We are the central purchasing office of a state-owned vehicle maker and are tendering a framework contract for all our plants. They need a floor-mounted six-axis industrial arm to carry heavy castings and tools between machines.

1. Rated load 120 kg, with its centre up to 250 mm ahead of the tool face and 150 mm to the side. The arm must move and hold it in any pose.
2. Nominal reach 2,900 mm, from the vertical first axis to the wrist centre. A station straight behind the arm must be reachable from either side.
3. Top speeds of at least 95°/s slewing, 80°/s at the other main joints, 150°/s at the first two wrist axes and 200°/s at the last.
4. Repeatability ±0.15 mm.
5. Tool face to ISO 9409-1-125-6-M10.
6. Our floors take four M20 anchors. Supply is 400 V three-phase through a separate cabinet, bought under another lot.
7. Cables must not catch on workpieces or fixtures.
8. Fork trucks move the arm between halls. Their forks are 150 by 60 mm at 760 mm centres, and the doors allow 2.2 m of folded height. Mass at most 1,350 kg.
9. If power fails, the arm must hold its load and still know its position afterwards. If control fails, the three main joints must end against solid stops in both directions.
10. Two shifts at 5 to 40 °C, in dust and oil mist, with 15,000 running hours before the first overhaul.
11. A damaged wrist must be exchangeable on site without stripping the rest of the arm. Bearings and screws must be of published standard sizes, because we tender spares separately.
12. 450 arms a year. We expect a mid-priced machine: purchase price and upkeep count equally with performance.

## Design

**What the load does to each joint**

I start with the arm stretched out level. The payload at the tool face alone puts 120 × 9.81 × 2.76 m = 3.2 kNm on the shoulder. With the arm's own links I estimate nearly 10 kNm. The elbow sees about 3.8 kNm with the load 250 mm out. At the wrist the load's centre is 535 mm ahead of the bend axis and 150 mm aside, so bend and roll each need 120 × 9.81 × 0.556 = 654 Nm, or roughly 710 Nm with the head's own weight. The last axis needs only 120 × 9.81 × 0.15 = 177 Nm.

The shoulder stands out. A motor that carries it alone would need about 60 Nm through a 201:1 train, and a reducer of twice the size used elsewhere. A counterweight is simple, but to give 5.7 kNm at half a metre it would weigh 1,160 kg, which nearly uses up the whole mass limit. I choose a hydropneumatic cylinder between the turntable's tail and the lower arm. Its annulus is (56² − 30²) × π/4 = 1,756 mm². At 154 bar it pulls 27 kN on a 211 mm lever, which is 5.7 kNm at full lean. That leaves the drive an estimated 3.9 kNm reaching forward with the load at the flange.

**One main drive, three times**

The links give the reach: 430 mm from the slew axis to the shoulder, 1,120 to the elbow, then 1,316 along and 320 up to the wrist.

All three main joints use one hollow cycloidal reducer, 35:1 and rated 4.9 kNm, with output bearings for 20 kNm of tilt. A solid reducer with the motor on its axis would be shorter, but the cables would then have to loop round the outside of every joint. With the motor 160 mm off centre on a spur stage, a tube of 100 mm bore stays free for the harness.

The slew and elbow use 22:106 teeth, the shoulder 19:109. Both pairs add up to 128, so at module 2.5 the centre distance is 160 mm in each case, and the motor adapter is the same piece three times. At 83% efficiency, 35 Nm motors give 35 × 168.6 × 0.83 = 4.9 kNm at slew and elbow. The shoulder's 28 Nm motor gives 4.67 kNm. At 3,000 rpm they reach 107, 90 and 107°/s.

Each pinion shaft has two bearings of its own, so the motor shaft carries only torque. The tooth force is 35 Nm / 27.5 mm / cos 20° = 1.35 kN.

**The arm itself**

Because the reducer's bearing takes 20 kNm of tilt, I can hold the lower arm from one side. Slewing tilts it with 12 kNm at peak, and in fast moves the counterbalance's pull adds up to 40 kN × 0.164 m = 6.6. A fork round it would need a second bearing and a wider turntable. The beam is a cored box 292 mm wide and about 180 thick, with 14 mm walls. The drive's peak plus the counterbalance, 17.7 kNm, gives roughly 20 MPa. Stiffness decides here, not strength, so base, turntable and lower arm are ductile iron.

Above the elbow every kilogram costs torque, so the elbow housing, forearm, wrist body and wrist head are aluminium A356. The forearm tube is 160 mm outside and 136 inside. Its plain length weighs about 9 kg; in iron it would be 24. The payload, 250 mm out, bends it at 1.77 kNm / 192,000 mm³ = 9 MPa at the rear.

At 450 a year I sand cast all seven housings. The cores form gear rooms and cable ways that a weldment would need many plates for, and only seats and holes are machined.

**Three motors behind the elbow**

Motors in the wrist would save the long shafts. But three of them weigh 32 kg, which adds 0.43 kNm at the elbow and makes the wrist bulky. I put them behind the elbow housing. The forearm axis lies 320 mm above the elbow axis, so the upper two motors stand over the elbow ring and the third beside it.

Spur pairs of 36:60 teeth turn three nested shafts of 55, 35 and 17 mm. The outer turns the roll reducer. The middle one turns the bend reducer through a mitre pair. The inner one reaches the last axis through two mitre pairs and three equal transfer gears. Rated torques are 828, 828 and 618 Nm; top speeds are 171, 171 and 230°/s. The price is that roll also turns the inner shafts, and the controller must correct for it.

The two inner shafts have splined couplings at the neck. Ten M10 screws free the whole wrist, about 68 kg, as a closed unit.

The spur gears are case-hardened 16MnCr5, hobbed, with ground bores or pilots; the mitre gears are bought. The wrist's shafts are turned from 42CrMo4, and their tracks must be hardened where needles run.

**Where travel ends**

To reach straight behind from both sides, the slew must turn ±180°. A fixed stop can't allow that, because its own width eats into the circle. So a 36 mm pin under the turntable pushes a slider along a short track on the base, and the slider meets a ring buffer at ±182°. At the drive's 12 kNm peak the pin bears 48 kN with a 46 mm lever: 480 MPa, against a yield of about 750 in quenched and tempered 42CrMo4. A full-speed crash bends it, and it is then replaced.

The shoulder has a buffer 2° beyond each limit. At the elbow the lower arm has one lug with a buffer on each side. A single dog with both buffers would take up 35° and the lug 16°, so 309° of travel would remain. Stopped at 84° in front, where the forearm would fall, it would meet the rear buffer only at −225°. That is 85° past the range, with the cables twisted by 196° in 0.45 m, or 436° a metre. So the elbow housing has two cast dogs, one for each buffer, and they act at 84° and −142°, 2° past the range. At the drive's 12 kNm peak a dog bears 48 kN, roughly 80 MPa at its root.

**Cables**

The leads rise through the slew tube, cross to the shoulder, run inside the lower arm and leave at the elbow. They lie loose across each joint and twist there. At the slew that is 180° / 0.69 m = 261° a metre, and leads up to 7.5 mm thick allow 267. The second clamp at each joint must therefore be closed at mid-range.

**Building and servicing**

The slewing unit comes first: stop pin and reducer into the turntable, the base with its slider onto the reducer's output, then the cable tray from below. Next come the fork pockets, slew motor, shoulder drive, lower arm, elbow, forearm, bench-built wrist and rear motors. The counterbalance is pinned on empty and then charged. The harness follows, and then the connector plate is screwed on. It has 250 mm of slack behind it, so it can be unplugged in front of its window. The cell that keeps the encoders' turn counts is changed from outside.

**Check against the brief**

- Load: torque at wrist (710 of 828 Nm) and elbow (3.8 of 4.9 kNm) met; the tilt that the wrist reducers' output bearings can take is still to be confirmed. At the shoulder, with the load 250 mm out, I estimate 4.2 kNm forward but 4.9 reaching over backward, against 4.67 rated. Long holds in that pose are still met: at rest the gears' losses don't load the motor, which needs 4,900 / 201 = 24 Nm of its 28, and its brake holds 43. Lifting there takes 24 / 0.83 = 29 Nm, over the rating, and at 5 °C the gas pulls about 5% less. The reducer then works at its full 4.9 or more. So this pose stays open: it needs a higher gas charge or a stronger motor and reducer, and the motor's heat in a cycle that keeps returning to it is to be tested. Stretched forward, the slew's reducer bears about 9.9 + 725 kg × 9.81 × 0.43 m = 13 kNm of tilt at rest, against 20, so the controller must limit fast lifts at full stretch.
- Reach: met. At the shoulder's 85° limit the links give 430 + 1,120 × sin 85° + √(1,316² + 320²) = 2,900 mm. A forearm of 1,310 would miss the nominal figure by 6 mm. Station behind: met, ±180°.
- Speeds: met as top speeds, but at 3,000 rpm the main motors give only half their rated torque and the wrist motors two thirds. Full load at full stretch moves more slowly; the buyer must be asked whether that will do.
- Repeatability: to be tested. Play of 0.2 mm in the slew's gear mesh becomes 0.2 / 132.5 / 35 × 2,900 = 0.13 mm at full reach, or ±0.06. The reducers' lost motion and the other joints' play must be added.
- Tool face: met, six M10 on a 125 mm circle. Supply: met, the motors are for 400 V.
- Anchors: four M20 fit, but whether the floors hold their pull must still be checked. At 20 kNm of tilt each of two carries 20 / (2 × 0.411) = 24 kN. In an emergency stop the reducer may see 39 kNm, so the floor must bear 39 / (2 × 0.411) = 47 kN at each.
- Cables: to be tested. Short lengths lie open at the turntable, in the lower arm's hubs and behind the elbow, and the twist margin is only 2%. Covers for the open lengths aren't in the model yet.
- Forks: met, the pockets are 168 by 78 mm inside at 762 mm centres. Folded height: met, about 1.9 m of 2.2: the elbow axis at 1.49 and the plugs 0.4 above.
- Mass: not shown yet. My link-by-link sum is 1,216 kg, 81 over the budget of 1,135 and less than a tenth under the limit. The masses must be worked out from the model, and the arm weighed.
- Power failure: met, with a brake and an absolute encoder on every motor. The brakes hold 8.6 kNm at the shoulder against 4.9, 12 at the elbow against 3.8 and 2 at bend and roll against 0.71.
- Solid stops: drawn in both directions on all three main joints, but not shown to end a full-speed crash. The slew's energy must be worked out against buffer, pin and brake, and the pin thickened if they can't take it; then all three are to be crash-tested. At the elbow's stops the cables reach 113 / 0.45 = 251° a metre, within their 267. The wrist has software limits only.
- Sealing, temperature and 15,000 hours: to be tested. The pinion bearings work out at about 20,000 hours at continuous rated torque. The reducers' life must be worked out from their maker's ratings.
- Wrist exchange: met, by the ten neck screws. Standard bearings: met, except for those inside reducers and motors, which come with the unit. Standard screws: missed by the wrist motors' twelve M8 × 22, a length ISO 4762 doesn't list; they must become M8 × 25 in deeper threads. The motor adapters' twelve M8 × 130 are beyond its range for M8, which ends at 80; they must become M8 × 80 with their heads sunk 50 mm deeper.
- Price: not costed; purchase and upkeep must be worked out before the tender. The gas charge and the pivots' grease are upkeep that a plain spring or weight would not all need.

design.py (build123d, millimetres) builds the pieces and their assembly, and ends with product, the parts list, where each made piece names the folder of its shop programs. Its other words: bodies: what moves as one, the first standing still; joins: how the copies of a body hold; joints: a tree, each at 0 in the pose drawn; stops: copies that meet at the end of a range; loops: pins that close a linkage; couples: gears, screws, belts and cables; followers: pushed along until they touch; order: each copy with the way it comes from, and how far; show: about six seconds of the product at work; stands: false if it is held, hung or bolted down; mounted: what a wall, door or bench holds; pushed: stays until it is moved on; yearly: how many are made in a year; spec: the ratings, loads, sizes and flows of such a product; drives: what moves each axis; tools: tool points with their payload; harnesses: wires and cables with their ends, holds and runs, cut to length; tolerances: datums, sizes and fits that matter, by piece. Part 1 of 5:

FILE: design.py
"""Six-axis industrial arm: 120 kg payload, 2900 reach, folded for transport on its fork pockets.

Each link is drawn in a frame of its own: x forward, y to the robot's left, z up.
Turned profiles are lists of (diameter, z) and outlines lists of (u, v); a third number
rounds that corner, or chamfers it if it is negative.
"""
from collections import defaultdict, namedtuple
from functools import cache
from math import acos, atan2, cos, degrees, hypot, pi, radians, sin, sqrt, tan

from build123d import *


# A pattern of holes, and a milled seat or face, which length and wide draw out of round. Both go down from the frame "at".
Holes = namedtuple("Holes", "name at spots d depth kind sink pitch", defaults=("drill", None, None))
Seat = namedtuple("Seat", "name at d depth cored above lead length wide", defaults=(0, 0, 0, 0, 0))
WAYS = {"+X": (1, 0, 0), "-X": (-1, 0, 0), "+Y": (0, 1, 0), "-Y": (0, -1, 0), "+Z": (0, 0, 1), "-Z": (0, 0, -1)}
FLIP = Rot(180, 0, 0)
CENTRE = [(0, 0)]


def facing(way, at, turn=0):
    """A frame at a point, whose z looks along way."""
    return Plane(at, WAYS["+Y" if "X" in way else "+X"], WAYS[way]).location * Rot(0, 0, turn)


def up(z):
    return Pos(0, 0, z)


def point(frame, *at):
    return list((frame * Pos(*at)).position if at else frame.position)


def way(frame, along=(0, 0, 1)):
    return list((frame * Pos(*along)).position - frame.position)


def polar(radius, angle, centre=(0, 0)):
    return (centre[0] + radius * cos(radians(angle)), centre[1] + radius * sin(radians(angle)))


def bolt_circle(count, d, first=0):
    return [polar(d / 2, first + 360 * k / count) for k in range(count)]


def clusters(d, angles):
    """Three groups of screws, between the crank shafts of a reducer."""
    return [polar(d / 2, 120 * k + a) for k in range(3) for a in angles]


# ---------------------------------------------------------------- axes
SHOULDER_AHEAD, SHOULDER_HIGH = 430, 610
LOWER_ARM = 1120
FOREARM, FOREARM_UP, FOREARM_SIDE = 1316, 320, -25
TOOL_FACE = 285
BASE_TURN = -4
POSE = {"slew": -86, "shoulder": -38.5, "elbow": 76, "roll": 0, "bend": 91, "twist": 0}  # 0: lower arm upright, forearm level
RANGE = {"slew": (-180, 180), "shoulder": (-50, 85), "elbow": (-140, 82), "roll": (-350, 350), "bend": (-120, 120), "twist": (-350, 350)}

# ---------------------------------------------------------------- shop sizes
DRAFT, STOCK = 1.1, 4
EDGE_BREAK = 0.4  # on the rims of milled faces; hole mouths and steps that no chamfer mill reaches are deburred by hand before painting
SLIP, TIGHT, RUN = 0.06, 0.03, 0.1  # off a spigot, on a pressed shaft, between the parts of a bought unit
SNUG, SLIDE = 0.012, 0.02  # the interference of a ball bearing's seat, the play of a motor's keyed shaft
SEAL_CHAMFER = 2.8  # on a pilot bore, it squeezes a 2 mm O-ring by 18% and is 80% full
PITCH = {3: 0.5, 4: 0.7, 5: 0.8, 6: 1, 8: 1.25, 10: 1.5, 12: 1.75, 16: 2, 18: 2.5, 20: 2.5, 24: 3}
CAP_HEAD = {3: (5.5, 2.5), 4: (7, 3), 5: (8.5, 4), 6: (10, 5), 8: (13, 6), 10: (16, 8), 12: (18, 10), 16: (24, 14), 20: (30, 17)}  # ISO 4762
KEY = {5: (18, 3, 2.3), 6: (18, 3.5, 2.8), 10: (45, 5, 3.3)}  # DIN 6885 by width: length, depth in the shaft, depth in the hub
BEARINGS = {"NJ203": (17, 40, 12), "3203": (17, 40, 17.5), "6902": (15, 28, 7), "6206": (30, 62, 16), "6010": (50, 80, 16), "61910": (50, 72, 12), "6011": (55, 90, 18)}
LIP_SEALS = {35: (47, 7), 50: (72, 8), 55: (72, 8), 65: (80, 8), 75: (90, 8), 110: (130, 12)}  # DIN 3760 by shaft: outside, width
WASHER = {10: (20, 2.5), 12: (24, 3)}  # ISO 10673 N by screw: outside, thickness
Circlip = namedtuple("Circlip", "root groove rim thick gap")  # its groove's diameter and width; its free edge, its thickness and the gap between its ends
CIRCLIPS = {17: Circlip(16.2, 1.1, 20.8, 1, 2), 50: Circlip(47, 2.15, 56, 2, 4),  # DIN 471 by shaft
            40: Circlip(42.5, 1.85, 34.7, 1.75, 12)}  # DIN 472 by bore
# Each dowel stands beside a pilot, so it is a diamond pin: the pilot centres, the pin only clocks. Its head is 0.05 free each way toward the axis, the pilot 0.03.
DOWEL, DOWEL_LONG, DOWEL_LAND, DOWEL_FLANK, DOWEL_POSITION = 8, 16, 1.6, 30, 0.1
DOWEL_TIGHT = 0.02  # a p6 shank, which is tight in every H7 hole
CLAMP_HIGH, CLAMP_WIDE, CLAMP_STUD, CLAMP_PILLAR = 70, 20, 13, 100


def ring_groove(d, z, cord=3):
    """Four corners of a spigot's profile: a groove that squeezes an O-ring by 20% and is about 75% full."""
    root, half = d - 1.6 * cord, round(cord * 2 / 3, 1)
    return [(d - SLIP, z - half), (root, z - half), (root, z + half), (d - SLIP, z + half)]


def circlip_seat(d, face):
    """Four corners of a shaft's or a bore's profile: the groove for a circlip that stands just clear of a face."""
    clip = CIRCLIPS[round(d)]
    wall = face + END_PLAY + clip.thick
    return [(d, wall - clip.groove), (clip.root, wall - clip.groove), (clip.root, wall), (d, wall)]


def set_screw_hole(hub_d, bore, z, axis=Location()):
    return Holes("set screw", axis * facing("+Y", (0, hub_d / 2, z)), CENTRE, 5, (hub_d - bore) / 2 + 1, "tap through")


def dowel_seat(at, spots, depth=10):
    """The hole that a dowel is pressed into; the frame lies on the pilot's axis."""
    return Holes("dowel seat", at, spots, DOWEL, depth, "ream")


def gauge_hole(at, depth=8):
    """One of a pair across a joint. A gauge enters both only at the mastering angle: -25 degrees on the slew, -10 on the elbow, 180 on the roll, 0 elsewhere."""
    return Holes("gauge hole", at, CENTRE, 6, depth, "ream")


def jig_gauge_hole(at, depth=8):
    return gauge_hole(at, depth)._replace(kind="ream to the floor")


# ---------------------------------------------------------------- main drives, alike on axes 1 to 3; z = 0 is the seat of the reducer's case
CASE_D, CASE_BODY, CASE_PILOT, CASE_FLANGE, CASE_RIM, CASE_LONG, CASE_SPIGOT = 430, 384, 370, 48, 35, 80, 15
OUTPUT_D, OUTPUT_FACE, HUB_FACE, HUB_FLOOR, HUB_HOLE = 340, 92, 83, 120, 160
INPUT_D, INPUT_FACE, HOLLOW = 150, -18, 114
CASE_BOLTS = bolt_circle(16, 408, 11.25)
OUTPUT_BOLTS = clusters(292, (-18, -6, 6, 18))
OUTPUT_DOWEL = [(100, 0)]
OUTPUT_DRAIN = (0, -140)
GEAR_BOLTS = bolt_circle(8, 132)
TUBE_BOLTS = bolt_circle(4, 130, 45)
MAIN_RATIO, MAIN_MODULE, GEAR_WIDE = 35, 2.5, 22
Spur = namedtuple("Spur", "pinion gear")
MAIN_SPUR, SHOULDER_SPUR = Spur(22, 106), Spur(19, 109)
MOTOR_OFFSET = MAIN_MODULE * sum(MAIN_SPUR) / 2
GEAR_ROOM_D, GEAR_ROOM = CASE_PILOT - 2 * STOCK, 48
RING_THICK, DECK_THICK, BOSS_D, BOSS_HIGH = 94, 162, 176, 15
ADAPTER_HIGH, ADAPTER_NECK, ADAPTER_DISC, ADAPTER_FLATS, ADAPTER_STEP = 150, 135, 240, 186, 120
ADAPTER_SPIGOT, ADAPTER_FLOOR = 80, 110
ADAPTER_BOLTS = bolt_circle(4, 97, 45)
Plug = namedtuple("Plug", "thread d high tail")
MAIN_PLUG, POWER_PLUG, SIGNAL_PLUG = Plug(40, 44, 44, 42), Plug(23, 28, 30, 30), Plug(17, 21, 24, 24)
Motor = namedtuple("Motor", "square flange body cap_d cap pilot spigot bolts screw shaft shaft_long key key_at power signal plug")
MAIN_MOTOR = Motor(180, 18, 228, 112, 268, 114.3, 3, bolt_circle(4, 200, 45), 12, 35, 79, 10, 37, 60, 125, MAIN_PLUG)  # 180 servo flange
SHOULDER_MOTOR = MAIN_MOTOR._replace(body=176, cap=216)
WRIST_MOTOR = Motor(130, 12, 180, 100, 215, 110, 5, bolt_circle(4, 145, 45), 8, 22, 50, 6, 23, 105, 195, POWER_PLUG)  # 130 servo flange
MOTOR_TURN = {"slew": 90, "shoulder": 180, "elbow": 210}
SOCKET_BOX, SOCKET_HIGH = 10, 22

# Each pinion shaft runs in two sealed bearings, so that the motor's shaft gives only torque: a 6010 by the teeth, which locates it, and a 61910 under
# the motor. Of the tooth force, 1.35 kN at rated torque, the 6010 takes 1.4 times at most: 20000 h at that torque and 1500 rpm without a pause.
ADAPTER_NOSE, END_PLAY, SLEEVE_BEARING = 14, 0.2, 84
CIRCLIP_ROOT, CIRCLIP_GROOVE = CIRCLIPS[50].root, CIRCLIPS[50].groove
ADAPTER = [(73, END_PLAY - ADAPTER_NOSE, -0.5), (ADAPTER_SPIGOT - SLIP, END_PLAY - ADAPTER_NOSE, -1), (ADAPTER_SPIGOT - SLIP, 0), (ADAPTER_NECK, 0, -1), (ADAPTER_NECK, 80, 14),
           (ADAPTER_DISC, 86, 4), (ADAPTER_DISC, ADAPTER_HIGH, -1), (MAIN_MOTOR.pilot, ADAPTER_HIGH, -1), (MAIN_MOTOR.pilot, ADAPTER_FLOOR),
           (72, ADAPTER_FLOOR, -1), (72, ADAPTER_FLOOR - 10), (65, ADAPTER_FLOOR - 10), (65, SLEEVE_BEARING + 13), (72 - SNUG, SLEEVE_BEARING + 13),
           (72 - SNUG, SLEEVE_BEARING - 2), (73, SLEEVE_BEARING - 4)]
TUBE_D, TUBE_BORE, TUBE_LONG, TUBE_FLANGE = 110, 100, 190, 6
CABLE_TUBE = [(TUBE_BORE, -TUBE_LONG, 2), (TUBE_D, -TUBE_LONG, -2), (TUBE_D, -10), (HOLLOW - SLIP, -10, -1), *ring_groove(HOLLOW, -5), (HOLLOW - SLIP, 0),
              (146, 0, -0.5), (146, TUBE_FLANGE, -0.5), (TUBE_BORE, TUBE_FLANGE, 5)]
SLEEVE_D, SLEEVE_END, SLEEVE_FLOOR, SLEEVE_LOCK = 50, 140, 66, 131
SLEEVE_SET_SCREW = set_screw_hole(SLEEVE_D, MAIN_MOTOR.shaft, SLEEVE_LOCK)
KEY_HOLE = facing("+Y", (0, ADAPTER_FLATS / 2, SLEEVE_LOCK))  # a key reaches the sleeve's set screw through it


def centre_gear_profile(spur):
    tip = MAIN_MODULE * (spur.gear + 2)
    return [(HOLLOW, 0), (INPUT_D, 0), (INPUT_D, -3, -0.5), (170, -3, -0.5), (170, 0), (tip, 0, -1), (tip, GEAR_WIDE, -1), (HOLLOW, GEAR_WIDE, -1)]


def pinion_teeth_span(thick):
    """Where the teeth lie on a pinion shaft that reaches through a housing of this thickness."""
    return -thick - INPUT_FACE - 1, -thick - INPUT_FACE + GEAR_WIDE + 2


def bearing_depth(thick):
    """How far down in such a housing the pinion's bearing is seated."""
    return 100 if thick == DECK_THICK else ADAPTER_NOSE + BEARINGS["6010"][2]


def circlip_grooves(thick):
    """Where the grooves begin: behind the pinion's bearing, and under the motor's."""
    return BEARINGS["6010"][2] - bearing_depth(thick), SLEEVE_BEARING - CIRCLIP_GROOVE


def pinion_shaft_profile(thick, spur):
    tip, neck, (start, end) = MAIN_MODULE * (spur.pinion + 2), MAIN_MODULE * spur.pinion - 7, pinion_teeth_span(thick)
    collar, seat, land, (low, high) = -bearing_depth(thick), SLEEVE_D + SNUG, SLEEVE_D - SLIP, circlip_grooves(thick)
    return [(0, start), (tip, start, -1), (tip, end, -1), (neck, end), (neck, collar - 3), (56, collar - 3), (56, collar, -0.5), (seat, collar),
            (seat, low), (CIRCLIP_ROOT, low), (CIRCLIP_ROOT, low + CIRCLIP_GROOVE), (land, low + CIRCLIP_GROOVE),
            (land, high), (CIRCLIP_ROOT, high), (CIRCLIP_ROOT, SLEEVE_BEARING), (seat, SLEEVE_BEARING), (seat, SLEEVE_BEARING + 12),
            (land, SLEEVE_BEARING + 14), (land, SLEEVE_END, -2), (MAIN_MOTOR.shaft, SLEEVE_END, -1), (MAIN_MOTOR.shaft, SLEEVE_FLOOR), (0, SLEEVE_FLOOR)]


SLEW_SPACER_LONG = bearing_depth(DECK_THICK) - bearing_depth(RING_THICK)
SLEW_SPACER = [(70, 0, -0.5), (ADAPTER_SPIGOT - 0.3, 0, -1), (ADAPTER_SPIGOT - 0.3, SLEW_SPACER_LONG, -1), (70, SLEW_SPACER_LONG, -0.5)]


def adapter_seat(seat, thick, turn=0):
    return seat * Pos(MOTOR_OFFSET, 0, -thick) * FLIP * Rot(0, 0, turn)


def case_features(seat, thick, turn):
    """What a housing needs for a main reducer's case, its cable tube and its motor adapter."""
    adapter = adapter_seat(seat, thick, turn)
    return [Seat("reducer pilot", seat, CASE_PILOT, CASE_SPIGOT + 2, GEAR_ROOM_D, lead=1),
            Seat("cable tube bore", seat * up(-GEAR_ROOM), HOLLOW, 63, HOLLOW - 2 * STOCK, above=1),
            Seat("tube seal seat", seat * up(-GEAR_ROOM), 130, 13, HOLLOW, above=1),
            Holes("reducer screws", seat, CASE_BOLTS, 12, 26, "tap"),
            Seat("adapter face", adapter, ADAPTER_NECK + 5, 0, 60, above=10),
            Seat("pinion bearing bore", adapter, ADAPTER_SPIGOT - SNUG, bearing_depth(thick), 66, lead=SEAL_CHAMFER),
            Holes("adapter screws", adapter, ADAPTER_BOLTS, 8, 23, "tap")]


def hub_features(hub, outside):
    """What a link needs to sit on a main reducer's output."""
    return [Seat("hub face", hub * up(HUB_FACE) * FLIP, outside, 0, HUB_HOLE, above=STOCK),
            Seat("output pilot", hub * up(HUB_FACE) * FLIP, OUTPUT_D, OUTPUT_FACE - HUB_FACE, HUB_HOLE, lead=1),
            dowel_seat(hub * up(OUTPUT_FACE) * FLIP, OUTPUT_DOWEL),
            Holes("output screws", hub * up(OUTPUT_FACE) * FLIP, [(x, -y) for x, y in OUTPUT_BOLTS], 17.5, HUB_FLOOR - OUTPUT_FACE + 2)]


def clamp_holes(clamps):
    return [Holes("cable clamp", at, CENTRE, 8, CLAMP_STUD + 3, "tap") for at in clamps]


def buffer_holes(seats):
    return [Holes("buffer", seat, CENTRE, 8, 12, "tap") for seat in seats]


def earth_seat(at):
    """Bare metal under a ring terminal that points toward -x."""
    return Holes("earth seat", at * up(3), [(0, 0), (-18, 0)], 26, 3, "flat")


def earth_hole(at):
    return Holes("earth screw", at, CENTRE, 6, 17, "tap")


def oil_hole(at, depth):
    return [Holes("oil way", at, CENTRE, 9, depth), Holes("oil plug", at, CENTRE, 10, 13, "tap through", pitch=1)]


# ---------------------------------------------------------------- base and fork pockets
SLEW_HIGH = 270
BASE_HUB = facing("-Z", (0, 0, SLEW_HIGH))
BASE_TOP = SLEW_HIGH - HUB_FACE
BASE_FOOT_R, BASE_TOP_R, BASE_WALL, FOOT_THICK = 257, 215, 20, 32
FOOT = [(170, 75), (303, 150, 14), (303, 184, 14), (238, 243, 14), (204, 243, 14), (125, 150)]
QUARTERS = [(1, 1), (-1, 1), (-1, -1), (1, -1)]
ANCHOR_AT, STRAP_AT = (272, 168), (225, 205)
BOX_BACK, BOX_WIDE = -275, 236
PANEL = facing("-X", (BOX_BACK, 0, 98))
PANEL_SIZE, PANEL_THICK, PANEL_CORNER, PANEL_HOLE, WINDOW = (212, 142), 4, 8, 6.6, (178, 108)
PANEL_BOLTS = [(x, y) for x in (-97, 0, 97) for y in (-63, 63)]
PANEL_SOCKETS, SOCKET_CUTOUT, SOCKET_BOLTS = [(-45, -32), (-45, 32)], (86, 35), [(51.5 * a, 16 * b) for a, b in QUARTERS]  # size 16B bulkhead housings
BOARD_AT, BOARD_SIZE, BOARD_THICK, BOARD_BOLTS = (48, -14), (74, 72), 1.6, [(32 * a, 31 * b) for a, b in QUARTERS]
CELL_PORT, GASKET_THICK = Pos(48, 38, PANEL_THICK), 1
SPACER_LONG, SIGNAL_CUTOUT, SIGNAL_BOLTS = 10, 20, bolt_circle(4, 28, 45)  # M23 flange socket
POCKET_WIDE, POCKET_HIGH, POCKET_LONG, POCKET_WALL, POCKET_SIDE = 180, 90, 600, 6, 381
STRAP_THICK, STRAP_HOLE = 25, 21  # on the forks, the strap that carries most takes 4.7 kN at 176: 202 MPa
STRAP = [(-30, -6), (-12, -28), (12, -28), (30, -6), (30, 250, 3), (-30, 250, 3)]
BASE_CLAMP = facing("-Z", (-70, -98, SLEW_HIGH - HUB_FLOOR - 2), 32)
SLEW_GAUGE_R, SLEW_GAUGE = 238, 155
EARTH_POINT, EARTH_RIB = facing("-X", (-150, 56, 124)), (-152, -126, 18, 76)  # on a rib that faces the window
TRAY, TRAY_D, TRAY_THICK, TRAY_BOLTS = up(9) * FLIP, 494, 2, bolt_circle(4, 481, 45)  # the harness' loop lies on it
DRAIN_MOUTH, SLEW_DRAIN = BASE_HUB * Pos(*OUTPUT_DRAIN, OUTPUT_FACE) * FLIP, facing("+Y", (0, 222, BASE_TOP - 24))  # under the slew reducer
# The slew's trailing stop. A pin under the turntable pushes a slider along a track on the box, and the slider meets a buffer 2 degrees beyond each end of the range.
OVERRUN, SLEW_STOP_R = 2, 249
STOP_PIN_D, STOP_PIN_DEEP, STOP_PIN_OUT = 36, 70, 63
TRACK_TOP, TRACK_DEEP, TRACK_WIDE, TRACK_CORNER, TRACK_FRONT = 206, 32, 36, 6.5, -222
SLIDER_LONG, SLIDER_WIDE, NOSE_LONG, NOSE_HIGH, SLIDER_TRAVEL = 72, TRACK_WIDE - 0.6, 30, 32, 42
RING_BUFFER_D, RING_BUFFER_LONG, STOP_ROD_D, STOP_ROD_LONG = 30, 14, 8, 211.5
TRACK_LONG = SLIDER_LONG + 2 * (SLIDER_TRAVEL + RING_BUFFER_LONG)
TRACK = facing("+Z", (-SLEW_STOP_R, 0, TRACK_TOP), 90)
TRACK_AXIS = facing("+Y", (-SLEW_STOP_R, 0, TRACK_TOP - TRACK_DEEP / 2))
TRACK_ENDS = [TRACK_AXIS * turn * up(BOX_WIDE / 2 - 3) for turn in (Location(), FLIP)]
SLIDER = [(-SLIDER_LONG / 2, 0, 2), (SLIDER_LONG / 2, 0, 2), (SLIDER_LONG / 2, TRACK_DEEP, 2), (NOSE_LONG / 2, TRACK_DEEP, 6.5), (NOSE_LONG / 2, TRACK_DEEP + NOSE_HIGH, 3),
          (-NOSE_LONG / 2, TRACK_DEEP + NOSE_HIGH, 3), (-NOSE_LONG / 2, TRACK_DEEP, 6.5), (-SLIDER_LONG / 2, TRACK_DEEP, 2)]
SLIDER_HOLE = Holes("way for the rod", facing("+X", (SLIDER_LONG / 2, TRACK_DEEP / 2, SLIDER_WIDE / 2)), CENTRE, STOP_ROD_D + 2, SLIDER_LONG)
STOP_PIN = [(0, -STOP_PIN_DEEP), (STOP_PIN_D + 2 * TIGHT, -STOP_PIN_DEEP, -2), (STOP_PIN_D + 2 * TIGHT, STOP_PIN_OUT, -6), (0, STOP_PIN_OUT)]
STOP_PIN_THREAD = Holes("puller's thread", up(STOP_PIN_OUT), CENTRE, 12, 20, "tap")
BASE_FEATURES = [
    Seat("floor face", FLIP, 2 * BASE_FOOT_R + 6, 0, 2 * (BASE_FOOT_R - BASE_WALL) - 6, above=STOCK),
    *[Seat("sole", Pos(a * 240, b * 175) * FLIP, 160, 0, above=STOCK) for a, b in QUARTERS],
    Seat("sole of the box", facing("-Z", (BOX_BACK + 20, 0, 0), 90), 64, 0, above=STOCK, length=BOX_WIDE),
    Seat("recess for the tray", FLIP, TRAY_D + 1, TRAY.position.Z, 460),
    Holes("tray screws", TRAY, TRAY_BOLTS, 5, 10, "tap"),
    *hub_features(BASE_HUB, 440),
    Holes("screw seats", BASE_HUB * up(HUB_FLOOR + 3), OUTPUT_BOLTS, 26, 3, "flat"),
    *[Seat("foot face", facing("+Z", (a * STRAP_AT[0], b * (STRAP_AT[1] + 20), FOOT_THICK), 90), 62, 0, above=STOCK + 1, length=40) for a, b in QUARTERS],
    Holes("strap screws", FLIP, [(a * STRAP_AT[0], b * STRAP_AT[1]) for a, b in QUARTERS], 20, FOOT_THICK + 2, "tap through"),
    Holes("M20 floor anchors", FLIP, [(a * ANCHOR_AT[0], b * ANCHOR_AT[1]) for a, b in QUARTERS], 22, FOOT_THICK + 3),
    *[Seat("spot face", Pos(a * ANCHOR_AT[0], b * ANCHOR_AT[1], FOOT_THICK + 3), 40, 3) for a, b in QUARTERS],
    Seat("panel face", PANEL, 24, 0, 90, above=8, length=BOX_WIDE - 16, wide=TRACK_TOP),
    Holes("panel screws", PANEL, PANEL_BOLTS, 6, 15, "tap"),
    Holes("drain", DRAIN_MOUTH, CENTRE, 8, 15, sink=(18, 1.6)),
    Seat("top of the track", TRACK, 24, 0, above=STOCK + 1, length=BOX_WIDE - 12, wide=68),
    Seat("track", TRACK, 2 * TRACK_CORNER, TRACK_DEEP, length=TRACK_LONG - 2 * TRACK_CORNER, wide=TRACK_WIDE - 2 * TRACK_CORNER),
    gauge_hole(Pos(*polar(SLEW_GAUGE_R, SLEW_GAUGE), TRACK_TOP)),
    earth_seat(EARTH_POINT)]
BASE_JIG_HOLES = [*clamp_holes([BASE_CLAMP]), earth_hole(EARTH_POINT), *oil_hole(SLEW_DRAIN, 87), *[hole for end in TRACK_ENDS for hole in oil_hole(end, 24)]]

# ---------------------------------------------------------------- turntable
SHOULDER = (SHOULDER_AHEAD, SHOULDER_HIGH)
CHEEK_FACE, CHEEK_R, EAR_R, SHOULDER_MOTOR_DOWN = 41, 231, 264, 27
SLEW_SEAT = facing("-Z", (0, 0, SLEW_HIGH), 180)
SHOULDER_SEAT = facing("+Y", (SHOULDER_AHEAD, CHEEK_FACE, SHOULDER_HIGH), SHOULDER_MOTOR_DOWN)
SKIRT_R, LEDGE_R, LEDGE_LOW, LEDGE_TOP, DECK, BODY_HALF = 223, 227, 331, 362, 430, 165
LEDGE_REAR = [(-212, 215), (-258, 160)]
TAIL, TAIL_R, TAIL_FACE = (-378, 590), 44, 210
TAIL_BACK, TAIL_KNEE = -345, 445
FLANK, FLANK_THICK = [(-320, 410), (70, 410), (60, DECK - 2), (-90, 496, 120), (-245, 464, 70), (-320, 530)], 16
STOP_PIN_BOSS, STOP_PIN_BOSS_HALF = [(195, SLEW_HIGH - STOCK), (287, SLEW_HIGH - STOCK, 8), (298, 315), (195, 315)], 38
STOP_PIN_SEAT = facing("-Z", (SLEW_STOP_R, 0, SLEW_HIGH))
PEDESTAL_SIDE = [(-72, 345), (230, 345), (230, 680), (180, 680), (-72, 428)]
PEDESTAL_PLAN = [(-80, 0), (-70, -160, 50), (150, -160, 80), (216, 0), (60, 82, 60), (-72, 82, 25)]
PEDESTAL_SLOPE = [(-170, 570), (-50, 690), (-170, 690)]
PEDESTAL_ROOM_SIDE = [(-30, 350), (140, 350), (140, 612), (-30, 442)]
PEDESTAL_ROOM_PLAN = [(-40, -142), (150, -142, 62), (150, 10), (52, 62), (-40, 62)]
CHEEK_ROOM = [(120, 352), (300, 352, 10), (300, 324, 8), (490, 372), (586, 421), (650, 510), SHOULDER, (250, 728), (162, 640), (162, 470, 10), (120, 470)]
TAIL_ROOM = [(-325, 395), (-285, 395), (-350, 598, 20), (-406, 598, 20), (-325, 446)]
CHEEK_ROOM_SIDES, TAIL_ROOM_SIDES = (-37, 2), (-140, 120)
CABLE_WINDOW = (75, -28)
# A lug behind the lower arm meets a buffer square on, 249 from the axis: 48 kN and 16 MPa at the drive's peak. In a crash the buffer gives 26 and takes
# about 1.5 kJ at 190 kN, the brake the rest; the dowels then carry the shear, and no screw has more than 100 kN.
STOP_R, STOP_THICK, STOP_LONG, STOP_SLANT, STOP_GRIP = 239, 40, 78, 28, 58
BUFFER_SIZE, BUFFER_HIGH = (76, 40), 40
STOP_LUG_R, STOP_LUG_HALF, STOP_LUG_GAP = (226, 270), 20, 7  # radii, half its angle, gap to the cheek
STOP_HALF = STOP_R * tan(radians(STOP_SLANT)) - BUFFER_HIGH / cos(radians(STOP_SLANT))
STOP_PITCH, STOP_DOWEL, STOP_DOWEL_PLAY = 52, (16, 32), 0.04
STOP_BOLTS, STOP_DOWELS = [(0, k * STOP_PITCH) for k in (-1, 0, 1)], [(0, k * STOP_PITCH / 2) for k in (-1, 1)]
SHOULDER_STOPS = [facing("+Y", (SHOULDER_AHEAD, CHEEK_FACE, SHOULDER_HIGH), limit - 90 + side * (OVERRUN + STOP_LUG_HALF + STOP_SLANT)) * Pos(STOP_R, 0, 0)
                  for limit, side in zip(RANGE["shoulder"], (-1, 1))]
STOP_FLARE = STOP_THICK / 2 * tan(radians(STOP_SLANT))
STOP = [(-STOP_THICK / 2, STOP_FLARE - STOP_HALF, 4), (STOP_THICK / 2, -STOP_HALF - STOP_FLARE, 4), (STOP_THICK / 2, STOP_HALF + STOP_FLARE, 4), (-STOP_THICK / 2, STOP_HALF - STOP_FLARE, 4)]
BUFFER_SEATS = [Pos(0, side * STOP_HALF, STOP_LONG / 2) * Rot(0, 0, side * (90 + STOP_SLANT)) * Rot(0, 90, 0) for side in (1, -1)]
STOP_FEATURES = [Seat("screw slot", up(STOP_LONG) * Rot(0, 0, 90), 27, STOP_LONG - STOP_GRIP, length=2 * STOP_PITCH), Holes("stop screws", up(STOP_GRIP), STOP_BOLTS, 17.5, STOP_GRIP),
                 Holes("dowels", FLIP, STOP_DOWELS, STOP_DOWEL[0], STOP_DOWEL[1] / 2 + 0.5, "ream")]
BUFFER_HOLES = buffer_holes(BUFFER_SEATS)
# The rear pin is shrunk in at 78 MPa or more; the cylinder's greatest pull makes 61 at the mouth of its seat. A set screw stands in its groove.
PIN_D, REAR_PIN_SEAT, REAR_PIN_DEEP, REAR_PIN_TIGHT = 45, 44, 95, 0.08
PIN_GROOVE_D, PIN_GROOVE_AT, PIN_GROOVE_WIDE = 38, 65, 10.4
REAR_PIN_LOCK = Holes("set screw", Pos(TAIL[0], TAIL_FACE - PIN_GROOVE_AT, TAIL[1]) * Rot(0, 60, 0) * up(TAIL_R - 2), CENTRE, 10, TAIL_R - 1 - PIN_GROOVE_D / 2, "tap through")
GAUGE_R, SHOULDER_GAUGE = 222, -98
TAIL_EARTH, LEDGE_HOLES = facing("-X", (TAIL_BACK + 2, 134, 352)), [(-207, -188), (-207, 188)]
TURNTABLE_PLUGS = [facing("+Z", (SHOULDER_AHEAD, CHEEK_FACE - 34, SHOULDER_HIGH + CHEEK_R)),  # the shoulder's filler; the slew's level plug and its filler
                   *[Rot(0, 0, angle) * facing("+X", (SKIRT_R, 0, SLEW_HIGH + high)) for angle, high in ((95, 28), (-90, 39))]]
SHOULDER_DRAIN = SHOULDER_SEAT * Rot(0, 0, 45) * facing("+X", (EAR_R, 0, -24))
TURNTABLE_CLAMPS = [Pos(150, 0, 650) * Rot(0, -45, 0) * Rot(DRAFT, 0, 0) * Pos(0, -70), facing("-Y", (270, CHEEK_FACE - RING_THICK - 2, 680), -20)]
TURNTABLE_FEATURES = [
    Seat("side of the mastering pad", SLEW_SEAT * Pos(SKIRT_R - 19, 0) * Rot(0, 0, 90), 44, 0, above=18, length=90),
    Seat("slew face", SLEW_SEAT, 2 * SKIRT_R + 4, 0, GEAR_ROOM_D, above=2 * STOCK),
    *case_features(SLEW_SEAT, DECK_THICK, MOTOR_TURN["slew"]),
    Seat("cheek face", SHOULDER_SEAT, 2 * EAR_R + 24, 0, GEAR_ROOM_D, above=STOCK),
    *case_features(SHOULDER_SEAT, RING_THICK, MOTOR_TURN["shoulder"]),
    *[Holes("stop screws", stop, STOP_BOLTS, 16, 26, "tap") for stop in SHOULDER_STOPS],
    *[Holes("stop dowels", stop, STOP_DOWELS, STOP_DOWEL[0], STOP_DOWEL[1] / 2, "ream") for stop in SHOULDER_STOPS],
    gauge_hole(SHOULDER_SEAT * Pos(*polar(GAUGE_R, -SHOULDER_GAUGE - SHOULDER_MOTOR_DOWN))),
    gauge_hole(SLEW_SEAT * Pos(SLEW_GAUGE_R, 0, 18)),
    Seat("stop pin face", STOP_PIN_SEAT, 112, 0, above=2 * STOCK),
    Seat("stop pin bore", STOP_PIN_SEAT, STOP_PIN_D, STOP_PIN_DEEP, STOP_PIN_D - 2 * STOCK, lead=1),
    Seat("pivot face", facing("+Y", (TAIL[0], TAIL_FACE, TAIL[1])), 2 * TAIL_R + 6, 0, above=STOCK + 1),
    Seat("pivot bore", facing("+Y", (TAIL[0], TAIL_FACE, TAIL[1])), REAR_PIN_SEAT, REAR_PIN_DEEP, lead=1)]
TURNTABLE_JIG_HOLES = [*[hole for plug in TURNTABLE_PLUGS for hole in oil_hole(plug, 55)], *oil_hole(SHOULDER_DRAIN, 86), *clamp_holes(TURNTABLE_CLAMPS),
                       Holes("bracket holes", up(LEDGE_TOP - 3), LEDGE_HOLES, 10, 26, "tap through"), Holes("earth screw", TAIL_EARTH, CENTRE, 8, 14, "tap"),
                       REAR_PIN_LOCK]

# ---------------------------------------------------------------- lower arm; z runs from the shoulder to the elbow
ELBOW_FACE = 145
LOWER_HUB = facing("+Y", (0, CHEEK_FACE, 0), -90)
UPPER_HUB = facing("+Y", (0, ELBOW_FACE, LOWER_ARM), 90)
ARM_PARTING, HUB_R, HUB_BORE_R = 275, 193, 163
LOWER_FACE, UPPER_FACE = 318, 412
BEAM_HALF, BEAM_WALL, BEAM_KNEES, BEAM_INNER = 146, 14, (205, 895), (130, 234)
SLOT_AHEAD, SLOT_FIRST, SLOT_PITCH, SLOT_SIZE = 52, 317, 220, (168, 66)
RIB_WIDE, RIB_FROM, UPPER_RIBS, LOWER_RIB = 32, 86, (-30, 90, 210), 30
DENT_R, DENT, NOTCH_R, NOTCH = 100, (141, 275), 130, (160, 263)
PIVOT, LUG_R, LUG_INNER, FORK = (-220, 20), 53, 180, (212, 279)
GAUGE_LUGS = [(0, SHOULDER_GAUGE, 183), (LOWER_ARM, 53, ARM_PARTING)]  # hub, angle, y
GAUGE_LUG_ROOT, GAUGE_LUG_R, GAUGE_LUG_WIDE = HUB_R - 10, 232, 24
STOP_LUG_PAD = [(120, 100), (161, 100), (164, 330), (120, 330)]  # a thicker wall under the stop lug
ELBOW_LUG_R, ELBOW_LUG, ELBOW_LUG_ROOT, ELBOW_LUG_GAP = (229, 273), (239, 255), 244, 4  # radii, angles, y, gap to the ring
ELBOW_LUG_PAD = [(200, 826), (256, 826), (264, 960), (200, 960)]
DOG_R, DOG_SPAN, DOG_TOP = (229, 282), 35, 220
DOG_TIE = [polar(210, -11), polar(245, -11), polar(245, 4), polar(210, 4)]  # joins the dog to the ring
REAR_DOG = ELBOW_LUG[0] - ELBOW_LUG[1] + RANGE["elbow"][0] - RANGE["elbow"][1] - 2 * OVERRUN - DOG_SPAN  # from the front dog to a second one, for the rear buffer
DOG_FOOT = [(140, 185), (100, 273, 8), (0, 290, 8), (-28, 205)]  # carries the rear dog on the ring and the web
ELBOW_BUFFER_SEATS = [up(LOWER_ARM) * Rot(0, -angle, 0) * Pos(sum(ELBOW_LUG_R) / 2, ELBOW_LUG_ROOT) * Rot(side * DRAFT, 0, 0)
                      * Pos(0, ELBOW_FACE + ELBOW_LUG_GAP + BUFFER_SIZE[0] / 2 - ELBOW_LUG_ROOT) * Rot(90 - side * 90, 0, 90) for angle, side in zip(ELBOW_LUG, (-1, 1))]
HUB_BLEND, HUB_EDGE = 50, 3
FRONT_PIVOT = facing("+Y", (PIVOT[0], LOWER_FACE - 2, PIVOT[1]))
CAP_D, CAP_THICK, FRONT_CAP_BOLTS, REAR_CAP_BOLTS = 104, 12, bolt_circle(6, 82), bolt_circle(4, 26, 45)
PIVOT_BORE = Seat("pivot bore", FRONT_PIVOT, PIN_D, LOWER_FACE - LUG_INNER, PIN_D - 2 * STOCK, lead=1)
LOWER_ARM_CLAMPS = [LOWER_HUB * Pos(116, 0, HUB_FLOOR + 2), facing("+Y", (SLOT_AHEAD, 244, 790), 90)]  # the upper one on a boss, behind the top slot
ARM_EARTH_POINT = LOWER_HUB * Pos(92, -64, HUB_FLOOR) * Rot(0, 0, -90)
LOWER_ARM_FEATURES = [
    *hub_features(LOWER_HUB, 2 * HUB_R + 4), *hub_features(UPPER_HUB, 2 * HUB_R + 4),
    Holes("screw seats", LOWER_HUB * up(LOWER_FACE - CHEEK_FACE), OUTPUT_BOLTS, 26, LOWER_FACE - CHEEK_FACE - HUB_FLOOR, "flat"),
    Holes("screw seats", UPPER_HUB * up(UPPER_FACE - ELBOW_FACE), OUTPUT_BOLTS, 26, UPPER_FACE - ELBOW_FACE - HUB_FLOOR, "flat"),
    Seat("cap face", FRONT_PIVOT, CAP_D + 6, 0, 30, above=3),
    PIVOT_BORE,
    Holes("cap screws", FRONT_PIVOT, FRONT_CAP_BOLTS, 8, 16, "tap"),
    *[gauge_hole(up(hub) * Rot(0, -angle, 0) * facing("-Y", (GAUGE_R, y - GAUGE_LUG_WIDE / 2, 0)), GAUGE_LUG_WIDE + 1) for hub, angle, y in GAUGE_LUGS],
    earth_seat(ARM_EARTH_POINT)]
LOWER_ARM_JIG_HOLES = [*clamp_holes(LOWER_ARM_CLAMPS), earth_hole(ARM_EARTH_POINT), *buffer_holes(ELBOW_BUFFER_SEATS)]

# ---------------------------------------------------------------- elbow housing
ELBOW_SEAT = facing("+Y", (0, ELBOW_FACE, 0), 173)
ELBOW_R, ELBOW_PARTING, BOX_HALF, BOX_TOP = 225, 80, 136, 464
MOTOR_FACE, FOREARM_FACE, GEAR_FLOOR = 200, 318, 221
ELBOW_WALL = [(MOTOR_FACE - 7, 175), (266, 95, 30), (266, -70, 20), (146, -110), (160, -152), (346, -100, 8), (346, -80, 6), (333, -72),
              (316, 190), (289, BOX_TOP), (MOTOR_FACE - 7, BOX_TOP)]
ELBOW_WEB = [(100, 195), (165, 222, 40), (215, 275), (300, 190), (326, -96), (100, -196)]
ELBOW_RIM = [(305, 186), (322, -84), (344, -84), (324, 186)]
ELBOW_ROOM = [(222, 446), (272, 446), (285, 300), (285, 128), (262, 128), (222, 175)]
ELBOW_DRY_ROOM = [(281, 112), (305, 112), (318, -90), (250, -110), (246, -92), (281, -80)]
DOG_ROOM, DOG_ROOM_WIDE = [(222, -66), (292, -66), (292, 36), (222, 36)], 26  # in the web behind the dog
ELBOW_RELIEF = [(190, -74, 8), (414, -74, 8), (414, -42, 8), (190, -42)]  # in the ring, opposite the motor
ELBOW_RECESS = (297, 18, 125, 28, 24)  # x, z, length, width, depth
ELBOW_EAR = (42, 246, 60)  # angle, reach, width
FOREARM_AXIS = Pos(0, FOREARM_SIDE, FOREARM_UP)
FOREARM_SEAT = FOREARM_AXIS * facing("+X", (FOREARM_FACE, 0, 0))
FOREARM_FLANGE_D, FOREARM_BOLTS, FOREARM_DOWEL, SHIELD_D = 268, bolt_circle(10, 236, 18), [(118, 0)], 150
WRIST_MODULE, MOTOR_TEETH, WHEEL_TEETH, WHEEL_WIDE, WHEEL_LONG, WHEEL_KEY = 2, 36, 60, 14, 22, 5
WRIST_OFFSET = WRIST_MODULE * (MOTOR_TEETH + WHEEL_TEETH) / 2
Train = namedtuple("Train", "angle wheel_at d seat bore start end")  # the motor's place round the forearm; the wheel and the long shaft along it
TRAINS = {"twist": Train(135, 222, 17, 15, 0, 214, FOREARM - 204.5),
          "bend": Train(45, 245, 35, 33, 22, 245, FOREARM - 222),
          "roll": Train(225, 268, 55, 52, 41, 268, FOREARM - 290)}
ROLL_WASHER_THICK = 0.5  # with the forearm up, the outer tube may rest on this washer, on the bend wheel's hub
MOTOR_SEATS = {name: FOREARM_AXIS * facing("-X", (MOTOR_FACE, *polar(WRIST_OFFSET, train.angle)), 180 if name == "roll" else -90) for name, train in TRAINS.items()}
ELBOW_PLUGS = [(facing("+Z", (245, FOREARM_SIDE - 68, BOX_TOP - 3)), 36), (facing("-Y", (272, FOREARM_SIDE - BOX_HALF, 138)), 20),
               *[(ELBOW_SEAT * Rot(0, 0, angle) * facing("+X", (ELBOW_R, 0, -34)), 48) for angle in (-67.5, 67.5)]]  # to fill and drain both gear rooms
ELBOW_CLAMPS = [facing("-Y", (0, ELBOW_FACE - RING_THICK - 2, 0), 108) * Pos(140, 0)]
ELBOW_FEATURES = [
    Seat("ring face", ELBOW_SEAT, 2 * ELBOW_R + 2, 0, GEAR_ROOM_D, above=STOCK),
    Seat("face of the ear", facing("+Y", (0, ELBOW_FACE, 0), -ELBOW_EAR[0]) * Pos(ELBOW_R, 0), 84, 0, above=STOCK),
    *case_features(ELBOW_SEAT, RING_THICK, MOTOR_TURN["elbow"]),
    Seat("forearm face", FOREARM_SEAT, FOREARM_FLANGE_D + 4, 0, 120, above=STOCK + 2),
    Seat("shield pilot", FOREARM_SEAT, SHIELD_D, 12, 130, lead=1),
    Seat("gear floor", FOREARM_AXIS * facing("+X", (GEAR_FLOOR, 0, 0)), 128, 0, above=3),
    Seat("bearing seat", FOREARM_AXIS * facing("+X", (GEAR_FLOOR, 0, 0)), *BEARINGS["6902"][1:], lead=1),
    Seat("shaft relief", FOREARM_AXIS * facing("+X", (GEAR_FLOOR - BEARINGS["6902"][2], 0, 0)), 24, 2),
    gauge_hole(Rot(0, -43, 0) * facing("+Y", (GAUGE_R, ELBOW_FACE, 0))),
    Holes("forearm screws", FOREARM_SEAT, FOREARM_BOLTS, 12, 23, "tap"),
    Holes("dowel", FOREARM_SEAT, FOREARM_DOWEL, DOWEL, 10, "ream"),
    Seat("motor face", FOREARM_AXIS * facing("-X", (MOTOR_FACE, 0, 68)), 190, 0, above=9, length=160),
    Seat("motor face", MOTOR_SEATS["roll"], 190, 0, 70, above=9),
    *[Seat("motor pilot", seat, WRIST_MOTOR.pilot, WRIST_MOTOR.spigot + 1.5, 80, lead=SEAL_CHAMFER) for seat in MOTOR_SEATS.values()],
    *[Holes("motor screws", seat, WRIST_MOTOR.bolts, 8, 12.5, "tap") for seat in MOTOR_SEATS.values()]]
ELBOW_JIG_HOLES = [*[hole for plug in ELBOW_PLUGS for hole in oil_hole(*plug)], *clamp_holes(ELBOW_CLAMPS)]

# ---------------------------------------------------------------- wrist reducers; z = 0 is the seat of the case
Reducer = namedtuple("Reducer", "ratio pilot spigot flange_d flange body_d body bolts screw output_d face output_bolts output_screw input_d bore key dowels")
ROLL_REDUCER = Reducer(63, 200, 55, 250, 14, 208, 22, bolt_circle(16, 232, 11.25), 8, 170, 29, bolt_circle(12, 104, 15), 10, 75, 52, 5, [(72, 0)])
BEND_REDUCER = Reducer(63, 160, 45, 200, 16, 160, 54, bolt_circle(12, 182, 15), 8, 130, 62, clusters(96, (-26, 0, 26)), 10, 40, 17, 5, [(-52, 0)])
TWIST_REDUCER = Reducer(47, 140, 35, 180, 24, 150, 44, bolt_circle(16, 166, 11.25), 6, 124, 48, bolt_circle(12, 102, 15), 8, 40, 17, 5, [(-51, 0)])
# Oiled, the screws of the tool flange hold 1770 N m by friction and those of the round cover 2070; a dowel clocks each

# ---------------------------------------------------------------- forearm; x runs from the elbow
FOREARM_D, FOREARM_BORE, FOREARM_FLANGE, DRUM_D, DRUM_FROM, DRUM_END = 160, 136, 22, 263, 976, 1052
ROLL_SEAT = facing("+X", (DRUM_END - 8, 0, 0))
PADS, PAD_SIZE, PAD_HIGH, PAD_BLEND, PAD_HOLES = (400, 655, 910), (48, 76), 84, 6, [(0, -20), (0, 0), (0, 20)]
FOREARM_BACK = facing("-X", (FOREARM_FACE, 0, 0))
FOREARM_OUTSIDE = [(0, FOREARM_FACE - STOCK), (FOREARM_FLANGE_D, FOREARM_FACE - STOCK), (FOREARM_FLANGE_D, FOREARM_FACE + FOREARM_FLANGE + 1.5),
                   (FOREARM_D, FOREARM_FACE + FOREARM_FLANGE + 11, 20), (FOREARM_D, DRUM_FROM - 10, 30), (DRUM_D, DRUM_FROM, 10), (DRUM_D, DRUM_END + STOCK), (0, DRUM_END + STOCK)]
FOREARM_ROOM = [(0, FOREARM_FACE - 20), (FOREARM_BORE, FOREARM_FACE - 20), (FOREARM_BORE, DRUM_FROM + 8, 6), (ROLL_REDUCER.pilot - 2 * STOCK, DRUM_FROM + 8, 3),
                (ROLL_REDUCER.pilot - 2 * STOCK, DRUM_END + 20), (0, DRUM_END + 20)]
FOREARM_SCREW_FACE = Seat("screw face", facing("+X", (FOREARM_FACE + FOREARM_FLANGE, 0, 0)), FOREARM_FLANGE_D + 4, 0, 209, above=10)
SEAL_PLATE_D, SEAL_PLATE_AT = 145, 966  # closes the roll reducer's oil room
ROLL_NECK_D, ROLL_NECK_BORE, ROLL_NECK_LONG = 65, 57, 21  # its seal runs on this neck of the reducer's input hub, so both ends of the keyway lie in the dry
SEAL_PLATE = [(ROLL_NECK_D + 7, 0), (SEAL_PLATE_D - SLIP, 0, -1), *ring_groove(SEAL_PLATE_D, 5), (SEAL_PLATE_D + 3 * TIGHT, 8), (SEAL_PLATE_D + 3 * TIGHT, 15, -0.5),
              (LIP_SEALS[ROLL_NECK_D][0], 15, -1), (LIP_SEALS[ROLL_NECK_D][0], 6), (ROLL_NECK_D + 7, 6)]
DRUM_PLUGS = [Rot(angle, 0, 0) * Pos(990, 0, DRUM_D / 2) for angle in (70, 180)]  # to fill and to drain
FOREARM_JIG_HOLES = [*[hole for plug in DRUM_PLUGS for hole in oil_hole(plug, 44)], jig_gauge_hole(facing("-Z", (1034, 0, -DRUM_D / 2)))]

FOREARM_FEATURES = [
    Seat("rear face", FOREARM_BACK, FOREARM_FLANGE_D + 4, 0, 125, above=STOCK + 1),
    Seat("shield pilot", FOREARM_BACK, SHIELD_D, 8, 130, lead=1),
    Holes("forearm screws", FOREARM_BACK, FOREARM_BOLTS, 13.5, FOREARM_FLANGE + 6),
    dowel_seat(FOREARM_BACK, FOREARM_DOWEL),
    Holes("jacking screws", FOREARM_BACK, bolt_circle(2, 236, 78), 10, FOREARM_FLANGE + 6, "tap through"),
    Seat("drum face", ROLL_SEAT * up(8), DRUM_D + 4, 0, 180, above=STOCK),
    Seat("flange recess", ROLL_SEAT * up(8), ROLL_REDUCER.flange_d + 1, 8, 180),
    Seat("reducer pilot", ROLL_SEAT, ROLL_REDUCER.pilot, ROLL_REDUCER.spigot + 1, 186, lead=1),
    Seat("seal plate seat", facing("+X", (DRUM_FROM + 8, 0, 0)), SEAL_PLATE_D, DRUM_FROM + 8 - SEAL_PLATE_AT, 130, lead=1.5),
    Holes("reducer screws", ROLL_SEAT, ROLL_REDUCER.bolts, 8, 19, "tap"),
    *[Holes("hose bracket holes", Pos(x, 0, PAD_HIGH), PAD_HOLES, 6, 10, "tap") for x in PADS]]
LARGE_HOUSING = BEARINGS["6011"][1] - SNUG
SHIELD = [(LARGE_HOUSING, -26, -0.5), (110, -26, -1), (110, -12), (SHIELD_D - SLIP, -12, -1), *ring_groove(SHIELD_D, -6), (SHIELD_D - SLIP, 8, -1),
          (72, 8, -1), (72, -1), (66, -1), (66, -5), (80, -5), (80, -8), (LARGE_HOUSING, -8)]

# ---------------------------------------------------------------- wrist body and head; the origin is the wrist's centre
NECK_FACE, NECK_FLANGE_D, NECK_FLANGE, NECK_PILOT = -210, 216, 12, 130
NECK_BOLTS, NECK_DOWEL = bolt_circle(10, 190, 18), [(95, 0)]
ROLL_FLANGE_THICK = FOREARM + NECK_FACE - (DRUM_END - 8 + ROLL_REDUCER.face)
ROLL_FLANGE = [(48, 0), (ROLL_REDUCER.output_d, 0), (ROLL_REDUCER.output_d, -5, -0.5), (260, -5, -1), (260, 10, 3), (NECK_FLANGE_D, 15, 3), (NECK_FLANGE_D, ROLL_FLANGE_THICK, -1),
               (NECK_PILOT - SLIP, ROLL_FLANGE_THICK), (NECK_PILOT - SLIP, ROLL_FLANGE_THICK + 5, -1), (48, ROLL_FLANGE_THICK + 5, -1)]
# The washers of its twelve screws bear 205 MPa at 45 kN; friction then holds 2.8 kN m, against a peak of 1.78.
ROLL_FLANGE_SINK = (WASHER[10][0] + 1, 15)
ROLL_FLANGE_FEATURES = [Holes("output screws", up(ROLL_FLANGE_THICK + 5), ROLL_REDUCER.output_bolts, 11, ROLL_FLANGE_THICK + 5, sink=ROLL_FLANGE_SINK),
                        Holes("wrist screws", up(ROLL_FLANGE_THICK), NECK_BOLTS, 10, 23, "tap"),
                        dowel_seat(up(ROLL_FLANGE_THICK), NECK_DOWEL)]
ROLL_FLANGE_GAUGE = jig_gauge_hole(facing("+Y", (0, 130, 3.5)), 6)
BARREL_R, BARREL_FACE, NECK_SIDES = 62, 60, (-58, 55)
NECK = [(0, NECK_FACE - STOCK), (NECK_FLANGE_D, NECK_FACE - STOCK), (NECK_FLANGE_D, NECK_FACE + NECK_FLANGE + 2), (156, NECK_FACE + NECK_FLANGE + 7, 6), (144, -122, 10), (96, -98), (0, -98)]
BEND_SEAT = facing("-Y", (0, -146, 0))
WRIST_DRUM = [(0, -146 - BARREL_FACE - 3), (2 * BARREL_R - 4, -146 - BARREL_FACE - 3), (2 * BARREL_R - 4, -88, 8), (212, -72, 5), (212, STOCK), (0, STOCK)]
NECK_ROOM = [(0, NECK_FACE - 20), (122, NECK_FACE - 20), (122, -160, 6), (96, -140, 6), (96, -102, 1), (90, -102), (78, -99), (78, -52), (92, -50, 3), (92, 0), (0, 0)]
DRUM_ROOM = [(0, -226), (47, -226), (47, -182), (94, -180, 6), (94, -96, 3), (78, -94), (78, -42), (152, -42, 3), (152, 20), (0, 20)]
MITRE_MODULE = 2.5
Mitre = namedtuple("Mitre", "teeth face bore hub_d shoulder back key")
LARGE_MITRE, SMALL_MITRE = Mitre(32, 14, 35, 55, 57, 75, 6), Mitre(20, 10, 17, 30, 30, 43, 5)
NECK_BACK, BARREL_END = facing("-X", (NECK_FACE, 0, 0)), facing("+Y", (0, BARREL_FACE, 0))
WRIST_PLUGS = [facing("+Z", (-30, -18, BARREL_R)), facing("-Z", (-30, -18, -BARREL_R))]
NECK_SCREW_FACE = Seat("screw face", facing("+X", (NECK_FACE + NECK_FLANGE, 0, 0)), NECK_FLANGE_D + 4, 0, 168, above=10)
# The journal of the head's second bearing is flanged to the body. Its eight screws keep the joint shut up to 570 N m; the roll's peak makes 170
CARTRIDGE_D, JOURNAL_FLANGE_D, JOURNAL_SUNK, JOURNAL_COLLAR, JOURNAL_BOLTS = 55, 75, 4, 12, bolt_circle(8, 64, 22.5)
WRIST_BODY_FEATURES = [
    Seat("neck face", NECK_BACK, NECK_FLANGE_D + 4, 0, 110, above=STOCK + 1),
    Seat("neck pilot", NECK_BACK, NECK_PILOT, 15, 118, lead=1),
    Seat("bearing seat", facing("-X", (-102, 0, 0)), LARGE_HOUSING, 102 - LARGE_MITRE.shoulder, 76, lead=1.5),
    Seat("gear passage", facing("-X", (-LARGE_MITRE.shoulder, 0, 0)), 85, 8, 76),
    Holes("wrist screws", NECK_BACK, NECK_BOLTS, 11, NECK_FLANGE + 5),
    Holes("dowel", NECK_BACK, NECK_DOWEL, DOWEL, NECK_FLANGE + 5, "ream"),
    Seat("drum face", BEND_SEAT, 216, 0, 140, above=STOCK),
    Seat("reducer pilot", BEND_SEAT, BEND_REDUCER.pilot, BEND_REDUCER.spigot + 1, 74, lead=1),
    Seat("bearing seat", facing("-Y", (0, -100, 0)), LARGE_HOUSING, 100 - LARGE_MITRE.shoulder, 76, lead=1),
    Seat("gear passage", facing("-Y", (0, -LARGE_MITRE.shoulder, 0)), 85, 8, 76),
    Holes("reducer screws", BEND_SEAT, BEND_REDUCER.bolts, 8, 17, "tap"),
    Seat("barrel face", BARREL_END, 2 * BARREL_R, 0, 40, above=STOCK + 1),
    Seat("journal recess", BARREL_END, JOURNAL_FLANGE_D + RUN, JOURNAL_SUNK, 45, lead=0.5),
    Seat("journal bore", BARREL_END * up(-JOURNAL_SUNK), CARTRIDGE_D, 26, 45, lead=0.5),
    Holes("journal screws", BARREL_END * up(-JOURNAL_SUNK), JOURNAL_BOLTS, 4, 11, "tap")]
TRANSFER_TEETH, TRANSFER_WIDE, TRANSFER_AT = 29, 19, 95
TRANSFER_FACE, SHAFT_TIP = TRANSFER_AT + TRANSFER_WIDE, 3  # both cross shafts and the idler's pin stand so far out, for their circlips
IDLER_HUB_D, IDLER_LONG, IDLER_LIP = 50, 25, TRANSFER_WIDE - BEARINGS["3203"][2]  # the idler's bearing lies between this lip and a circlip in the hub
IDLER_AT = WRIST_MODULE * TRANSFER_TEETH
CROSS_AT = 2 * IDLER_AT
CARTRIDGE_LOCK = set_screw_hole(76, 51, BARREL_FACE - 12, facing("+Y", (CROSS_AT, 0, 0)))  # against the thrust of the mitre gear
BEND_GAUGE, BEND_GAUGE_R = 152, 82
WRIST_BODY_JIG_HOLES = [*[hole for plug in WRIST_PLUGS for hole in oil_hole(plug, 22)], jig_gauge_hole(Rot(0, -BEND_GAUGE, 0) * facing("+Y", (BEND_GAUGE_R, BARREL_FACE - 1, 0)))]

# The wrist comes off at its neck: its two stub shafts plug onto the long shafts with splined couplings. z runs from the wrist's centre toward the elbow
SPLINE_MODULE, SPLINE_PLAY, RUN_OUT, WASHER_THICK = 0.8, 0.04, 10, 1
Spline = namedtuple("Spline", "teeth long shoulder d end")  # teeth and their length; the stub's shoulder; the coupling's outside and its far end
SPLINES = {"bend": Spline(38, 20, 147, 42, 251.7), "twist": Spline(18, 16, 178.1, 25, 221)}
STUB_FROM, NECK_NEEDLE = {"bend": SMALL_MITRE.back + WASHER_THICK, "twist": 22}, 55
NECK_SLEEVE_LONG = -NECK_FACE - 6 - LARGE_MITRE.back  # a shim behind it, picked in steps of 0.1, takes up the tolerances of bearing, sleeve and neck
NECK_SLEEVE = [(80, 0), (90 - SLIP, 0, -0.5), *ring_groove(90, 3.5), (90 - SLIP, NECK_SLEEVE_LONG - 8), (NECK_PILOT - SLIP, NECK_SLEEVE_LONG - 8, -1), (NECK_PILOT - SLIP, NECK_SLEEVE_LONG, -0.5),
               (48, NECK_SLEEVE_LONG, -1), (48, NECK_NEEDLE + 13), (42, NECK_NEEDLE + 13, -1), (42, NECK_NEEDLE), (40, NECK_NEEDLE),
               (40, 10), (47, 10), (47, 2, -1), (80, 2)]  # carries the stubs, closes the wrist's oil room and backs its bearing


def spline_neck(spline):
    return SPLINE_MODULE * (spline.teeth - 2.75)


def coupling_set_screw(spline):
    """Its tip stands in the neck behind the stub's teeth."""
    return set_screw_hole(spline.d, spline_neck(spline), spline.shoulder + RUN_OUT - 2.6)


def splined_end(d, spline, shoulder):
    """Corners of a shaft's profile: a lead-in for seals and needles, the hob's run-out, and the spline."""
    tip, neck, teeth_from = SPLINE_MODULE * (spline.teeth + 2), spline_neck(spline), shoulder + RUN_OUT
    return [(d + SNUG, shoulder - 3), (d - 3, shoulder), (neck, shoulder), (neck, teeth_from), (tip, teeth_from), (tip, teeth_from + spline.long, -1.5)]


NECK_SLEEVE_HOLES = [Holes("way to the set screw", facing("+Y", (0, 45, coupling_set_screw(spline).at.position.Z - LARGE_MITRE.back)), CENTRE, 8, 23) for spline in SPLINES.values()]
HEAD_RING_R, HEAD_RING, HEAD_RING_BORE = 121, (-214, -149), 206
OVAL_R, OVAL, COVER_THICK = 68, (62, 94), 34
HEAD_BOSS_R, HEAD_BOSS_END, HEAD_PLATE, HEAD_DRUM_D = 37, -50, (150, 182), 188
TWIST_SEAT = facing("+X", (218, 0, 0))
HEAD_ARM_PLAN = [(0, -212), (128, -212, 25), (HEAD_PLATE[1], -168, 15), (HEAD_PLATE[1], 0), (HEAD_PLATE[0], 0), (HEAD_PLATE[0], -151, 30), (0, -151)]
HEAD_ARM_SIDE = [(30, -114), (190, -62), (190, 62), (30, 114)]
HEAD_RIB, HEAD_RIB_THICK = [(122, -45), (134, -100, 6), (153, -104), (153, -45)], 12
RING_FACE, OVAL_FACE = facing("-Y", (0, HEAD_RING[0], 0)), facing("+Y", (0, OVAL[1], 0))
RING_BOLTS, RING_DOWEL = bolt_circle(12, 224, 15), [(112, 0)]
OVAL_BOLTS = [*[(x, 62 * s) for x in (0, IDLER_AT, CROSS_AT) for s in (1, -1)], *[polar(62, a) for a in (150, 210)], *[polar(62, a, (CROSS_AT, 0)) for a in (30, -30)]]
HEAD_PLUGS = [(facing("+Z", (132, -8, HEAD_BOSS_R + 1)), 16), (Rot(7, 0, 0) * Pos(183, 0, HEAD_DRUM_D / 2), 66)]
HEAD_JIG_HOLES = [*[hole for plug in HEAD_PLUGS for hole in oil_hole(*plug)], CARTRIDGE_LOCK,
                  jig_gauge_hole(Rot(0, -BEND_GAUGE, 0) * facing("+X", (OVAL_R, OVAL[0] + 8, 0))), jig_gauge_hole(facing("-Z", (208, 0, -HEAD_DRUM_D / 2)))]
TWIST_BEARING_DEEP = 36
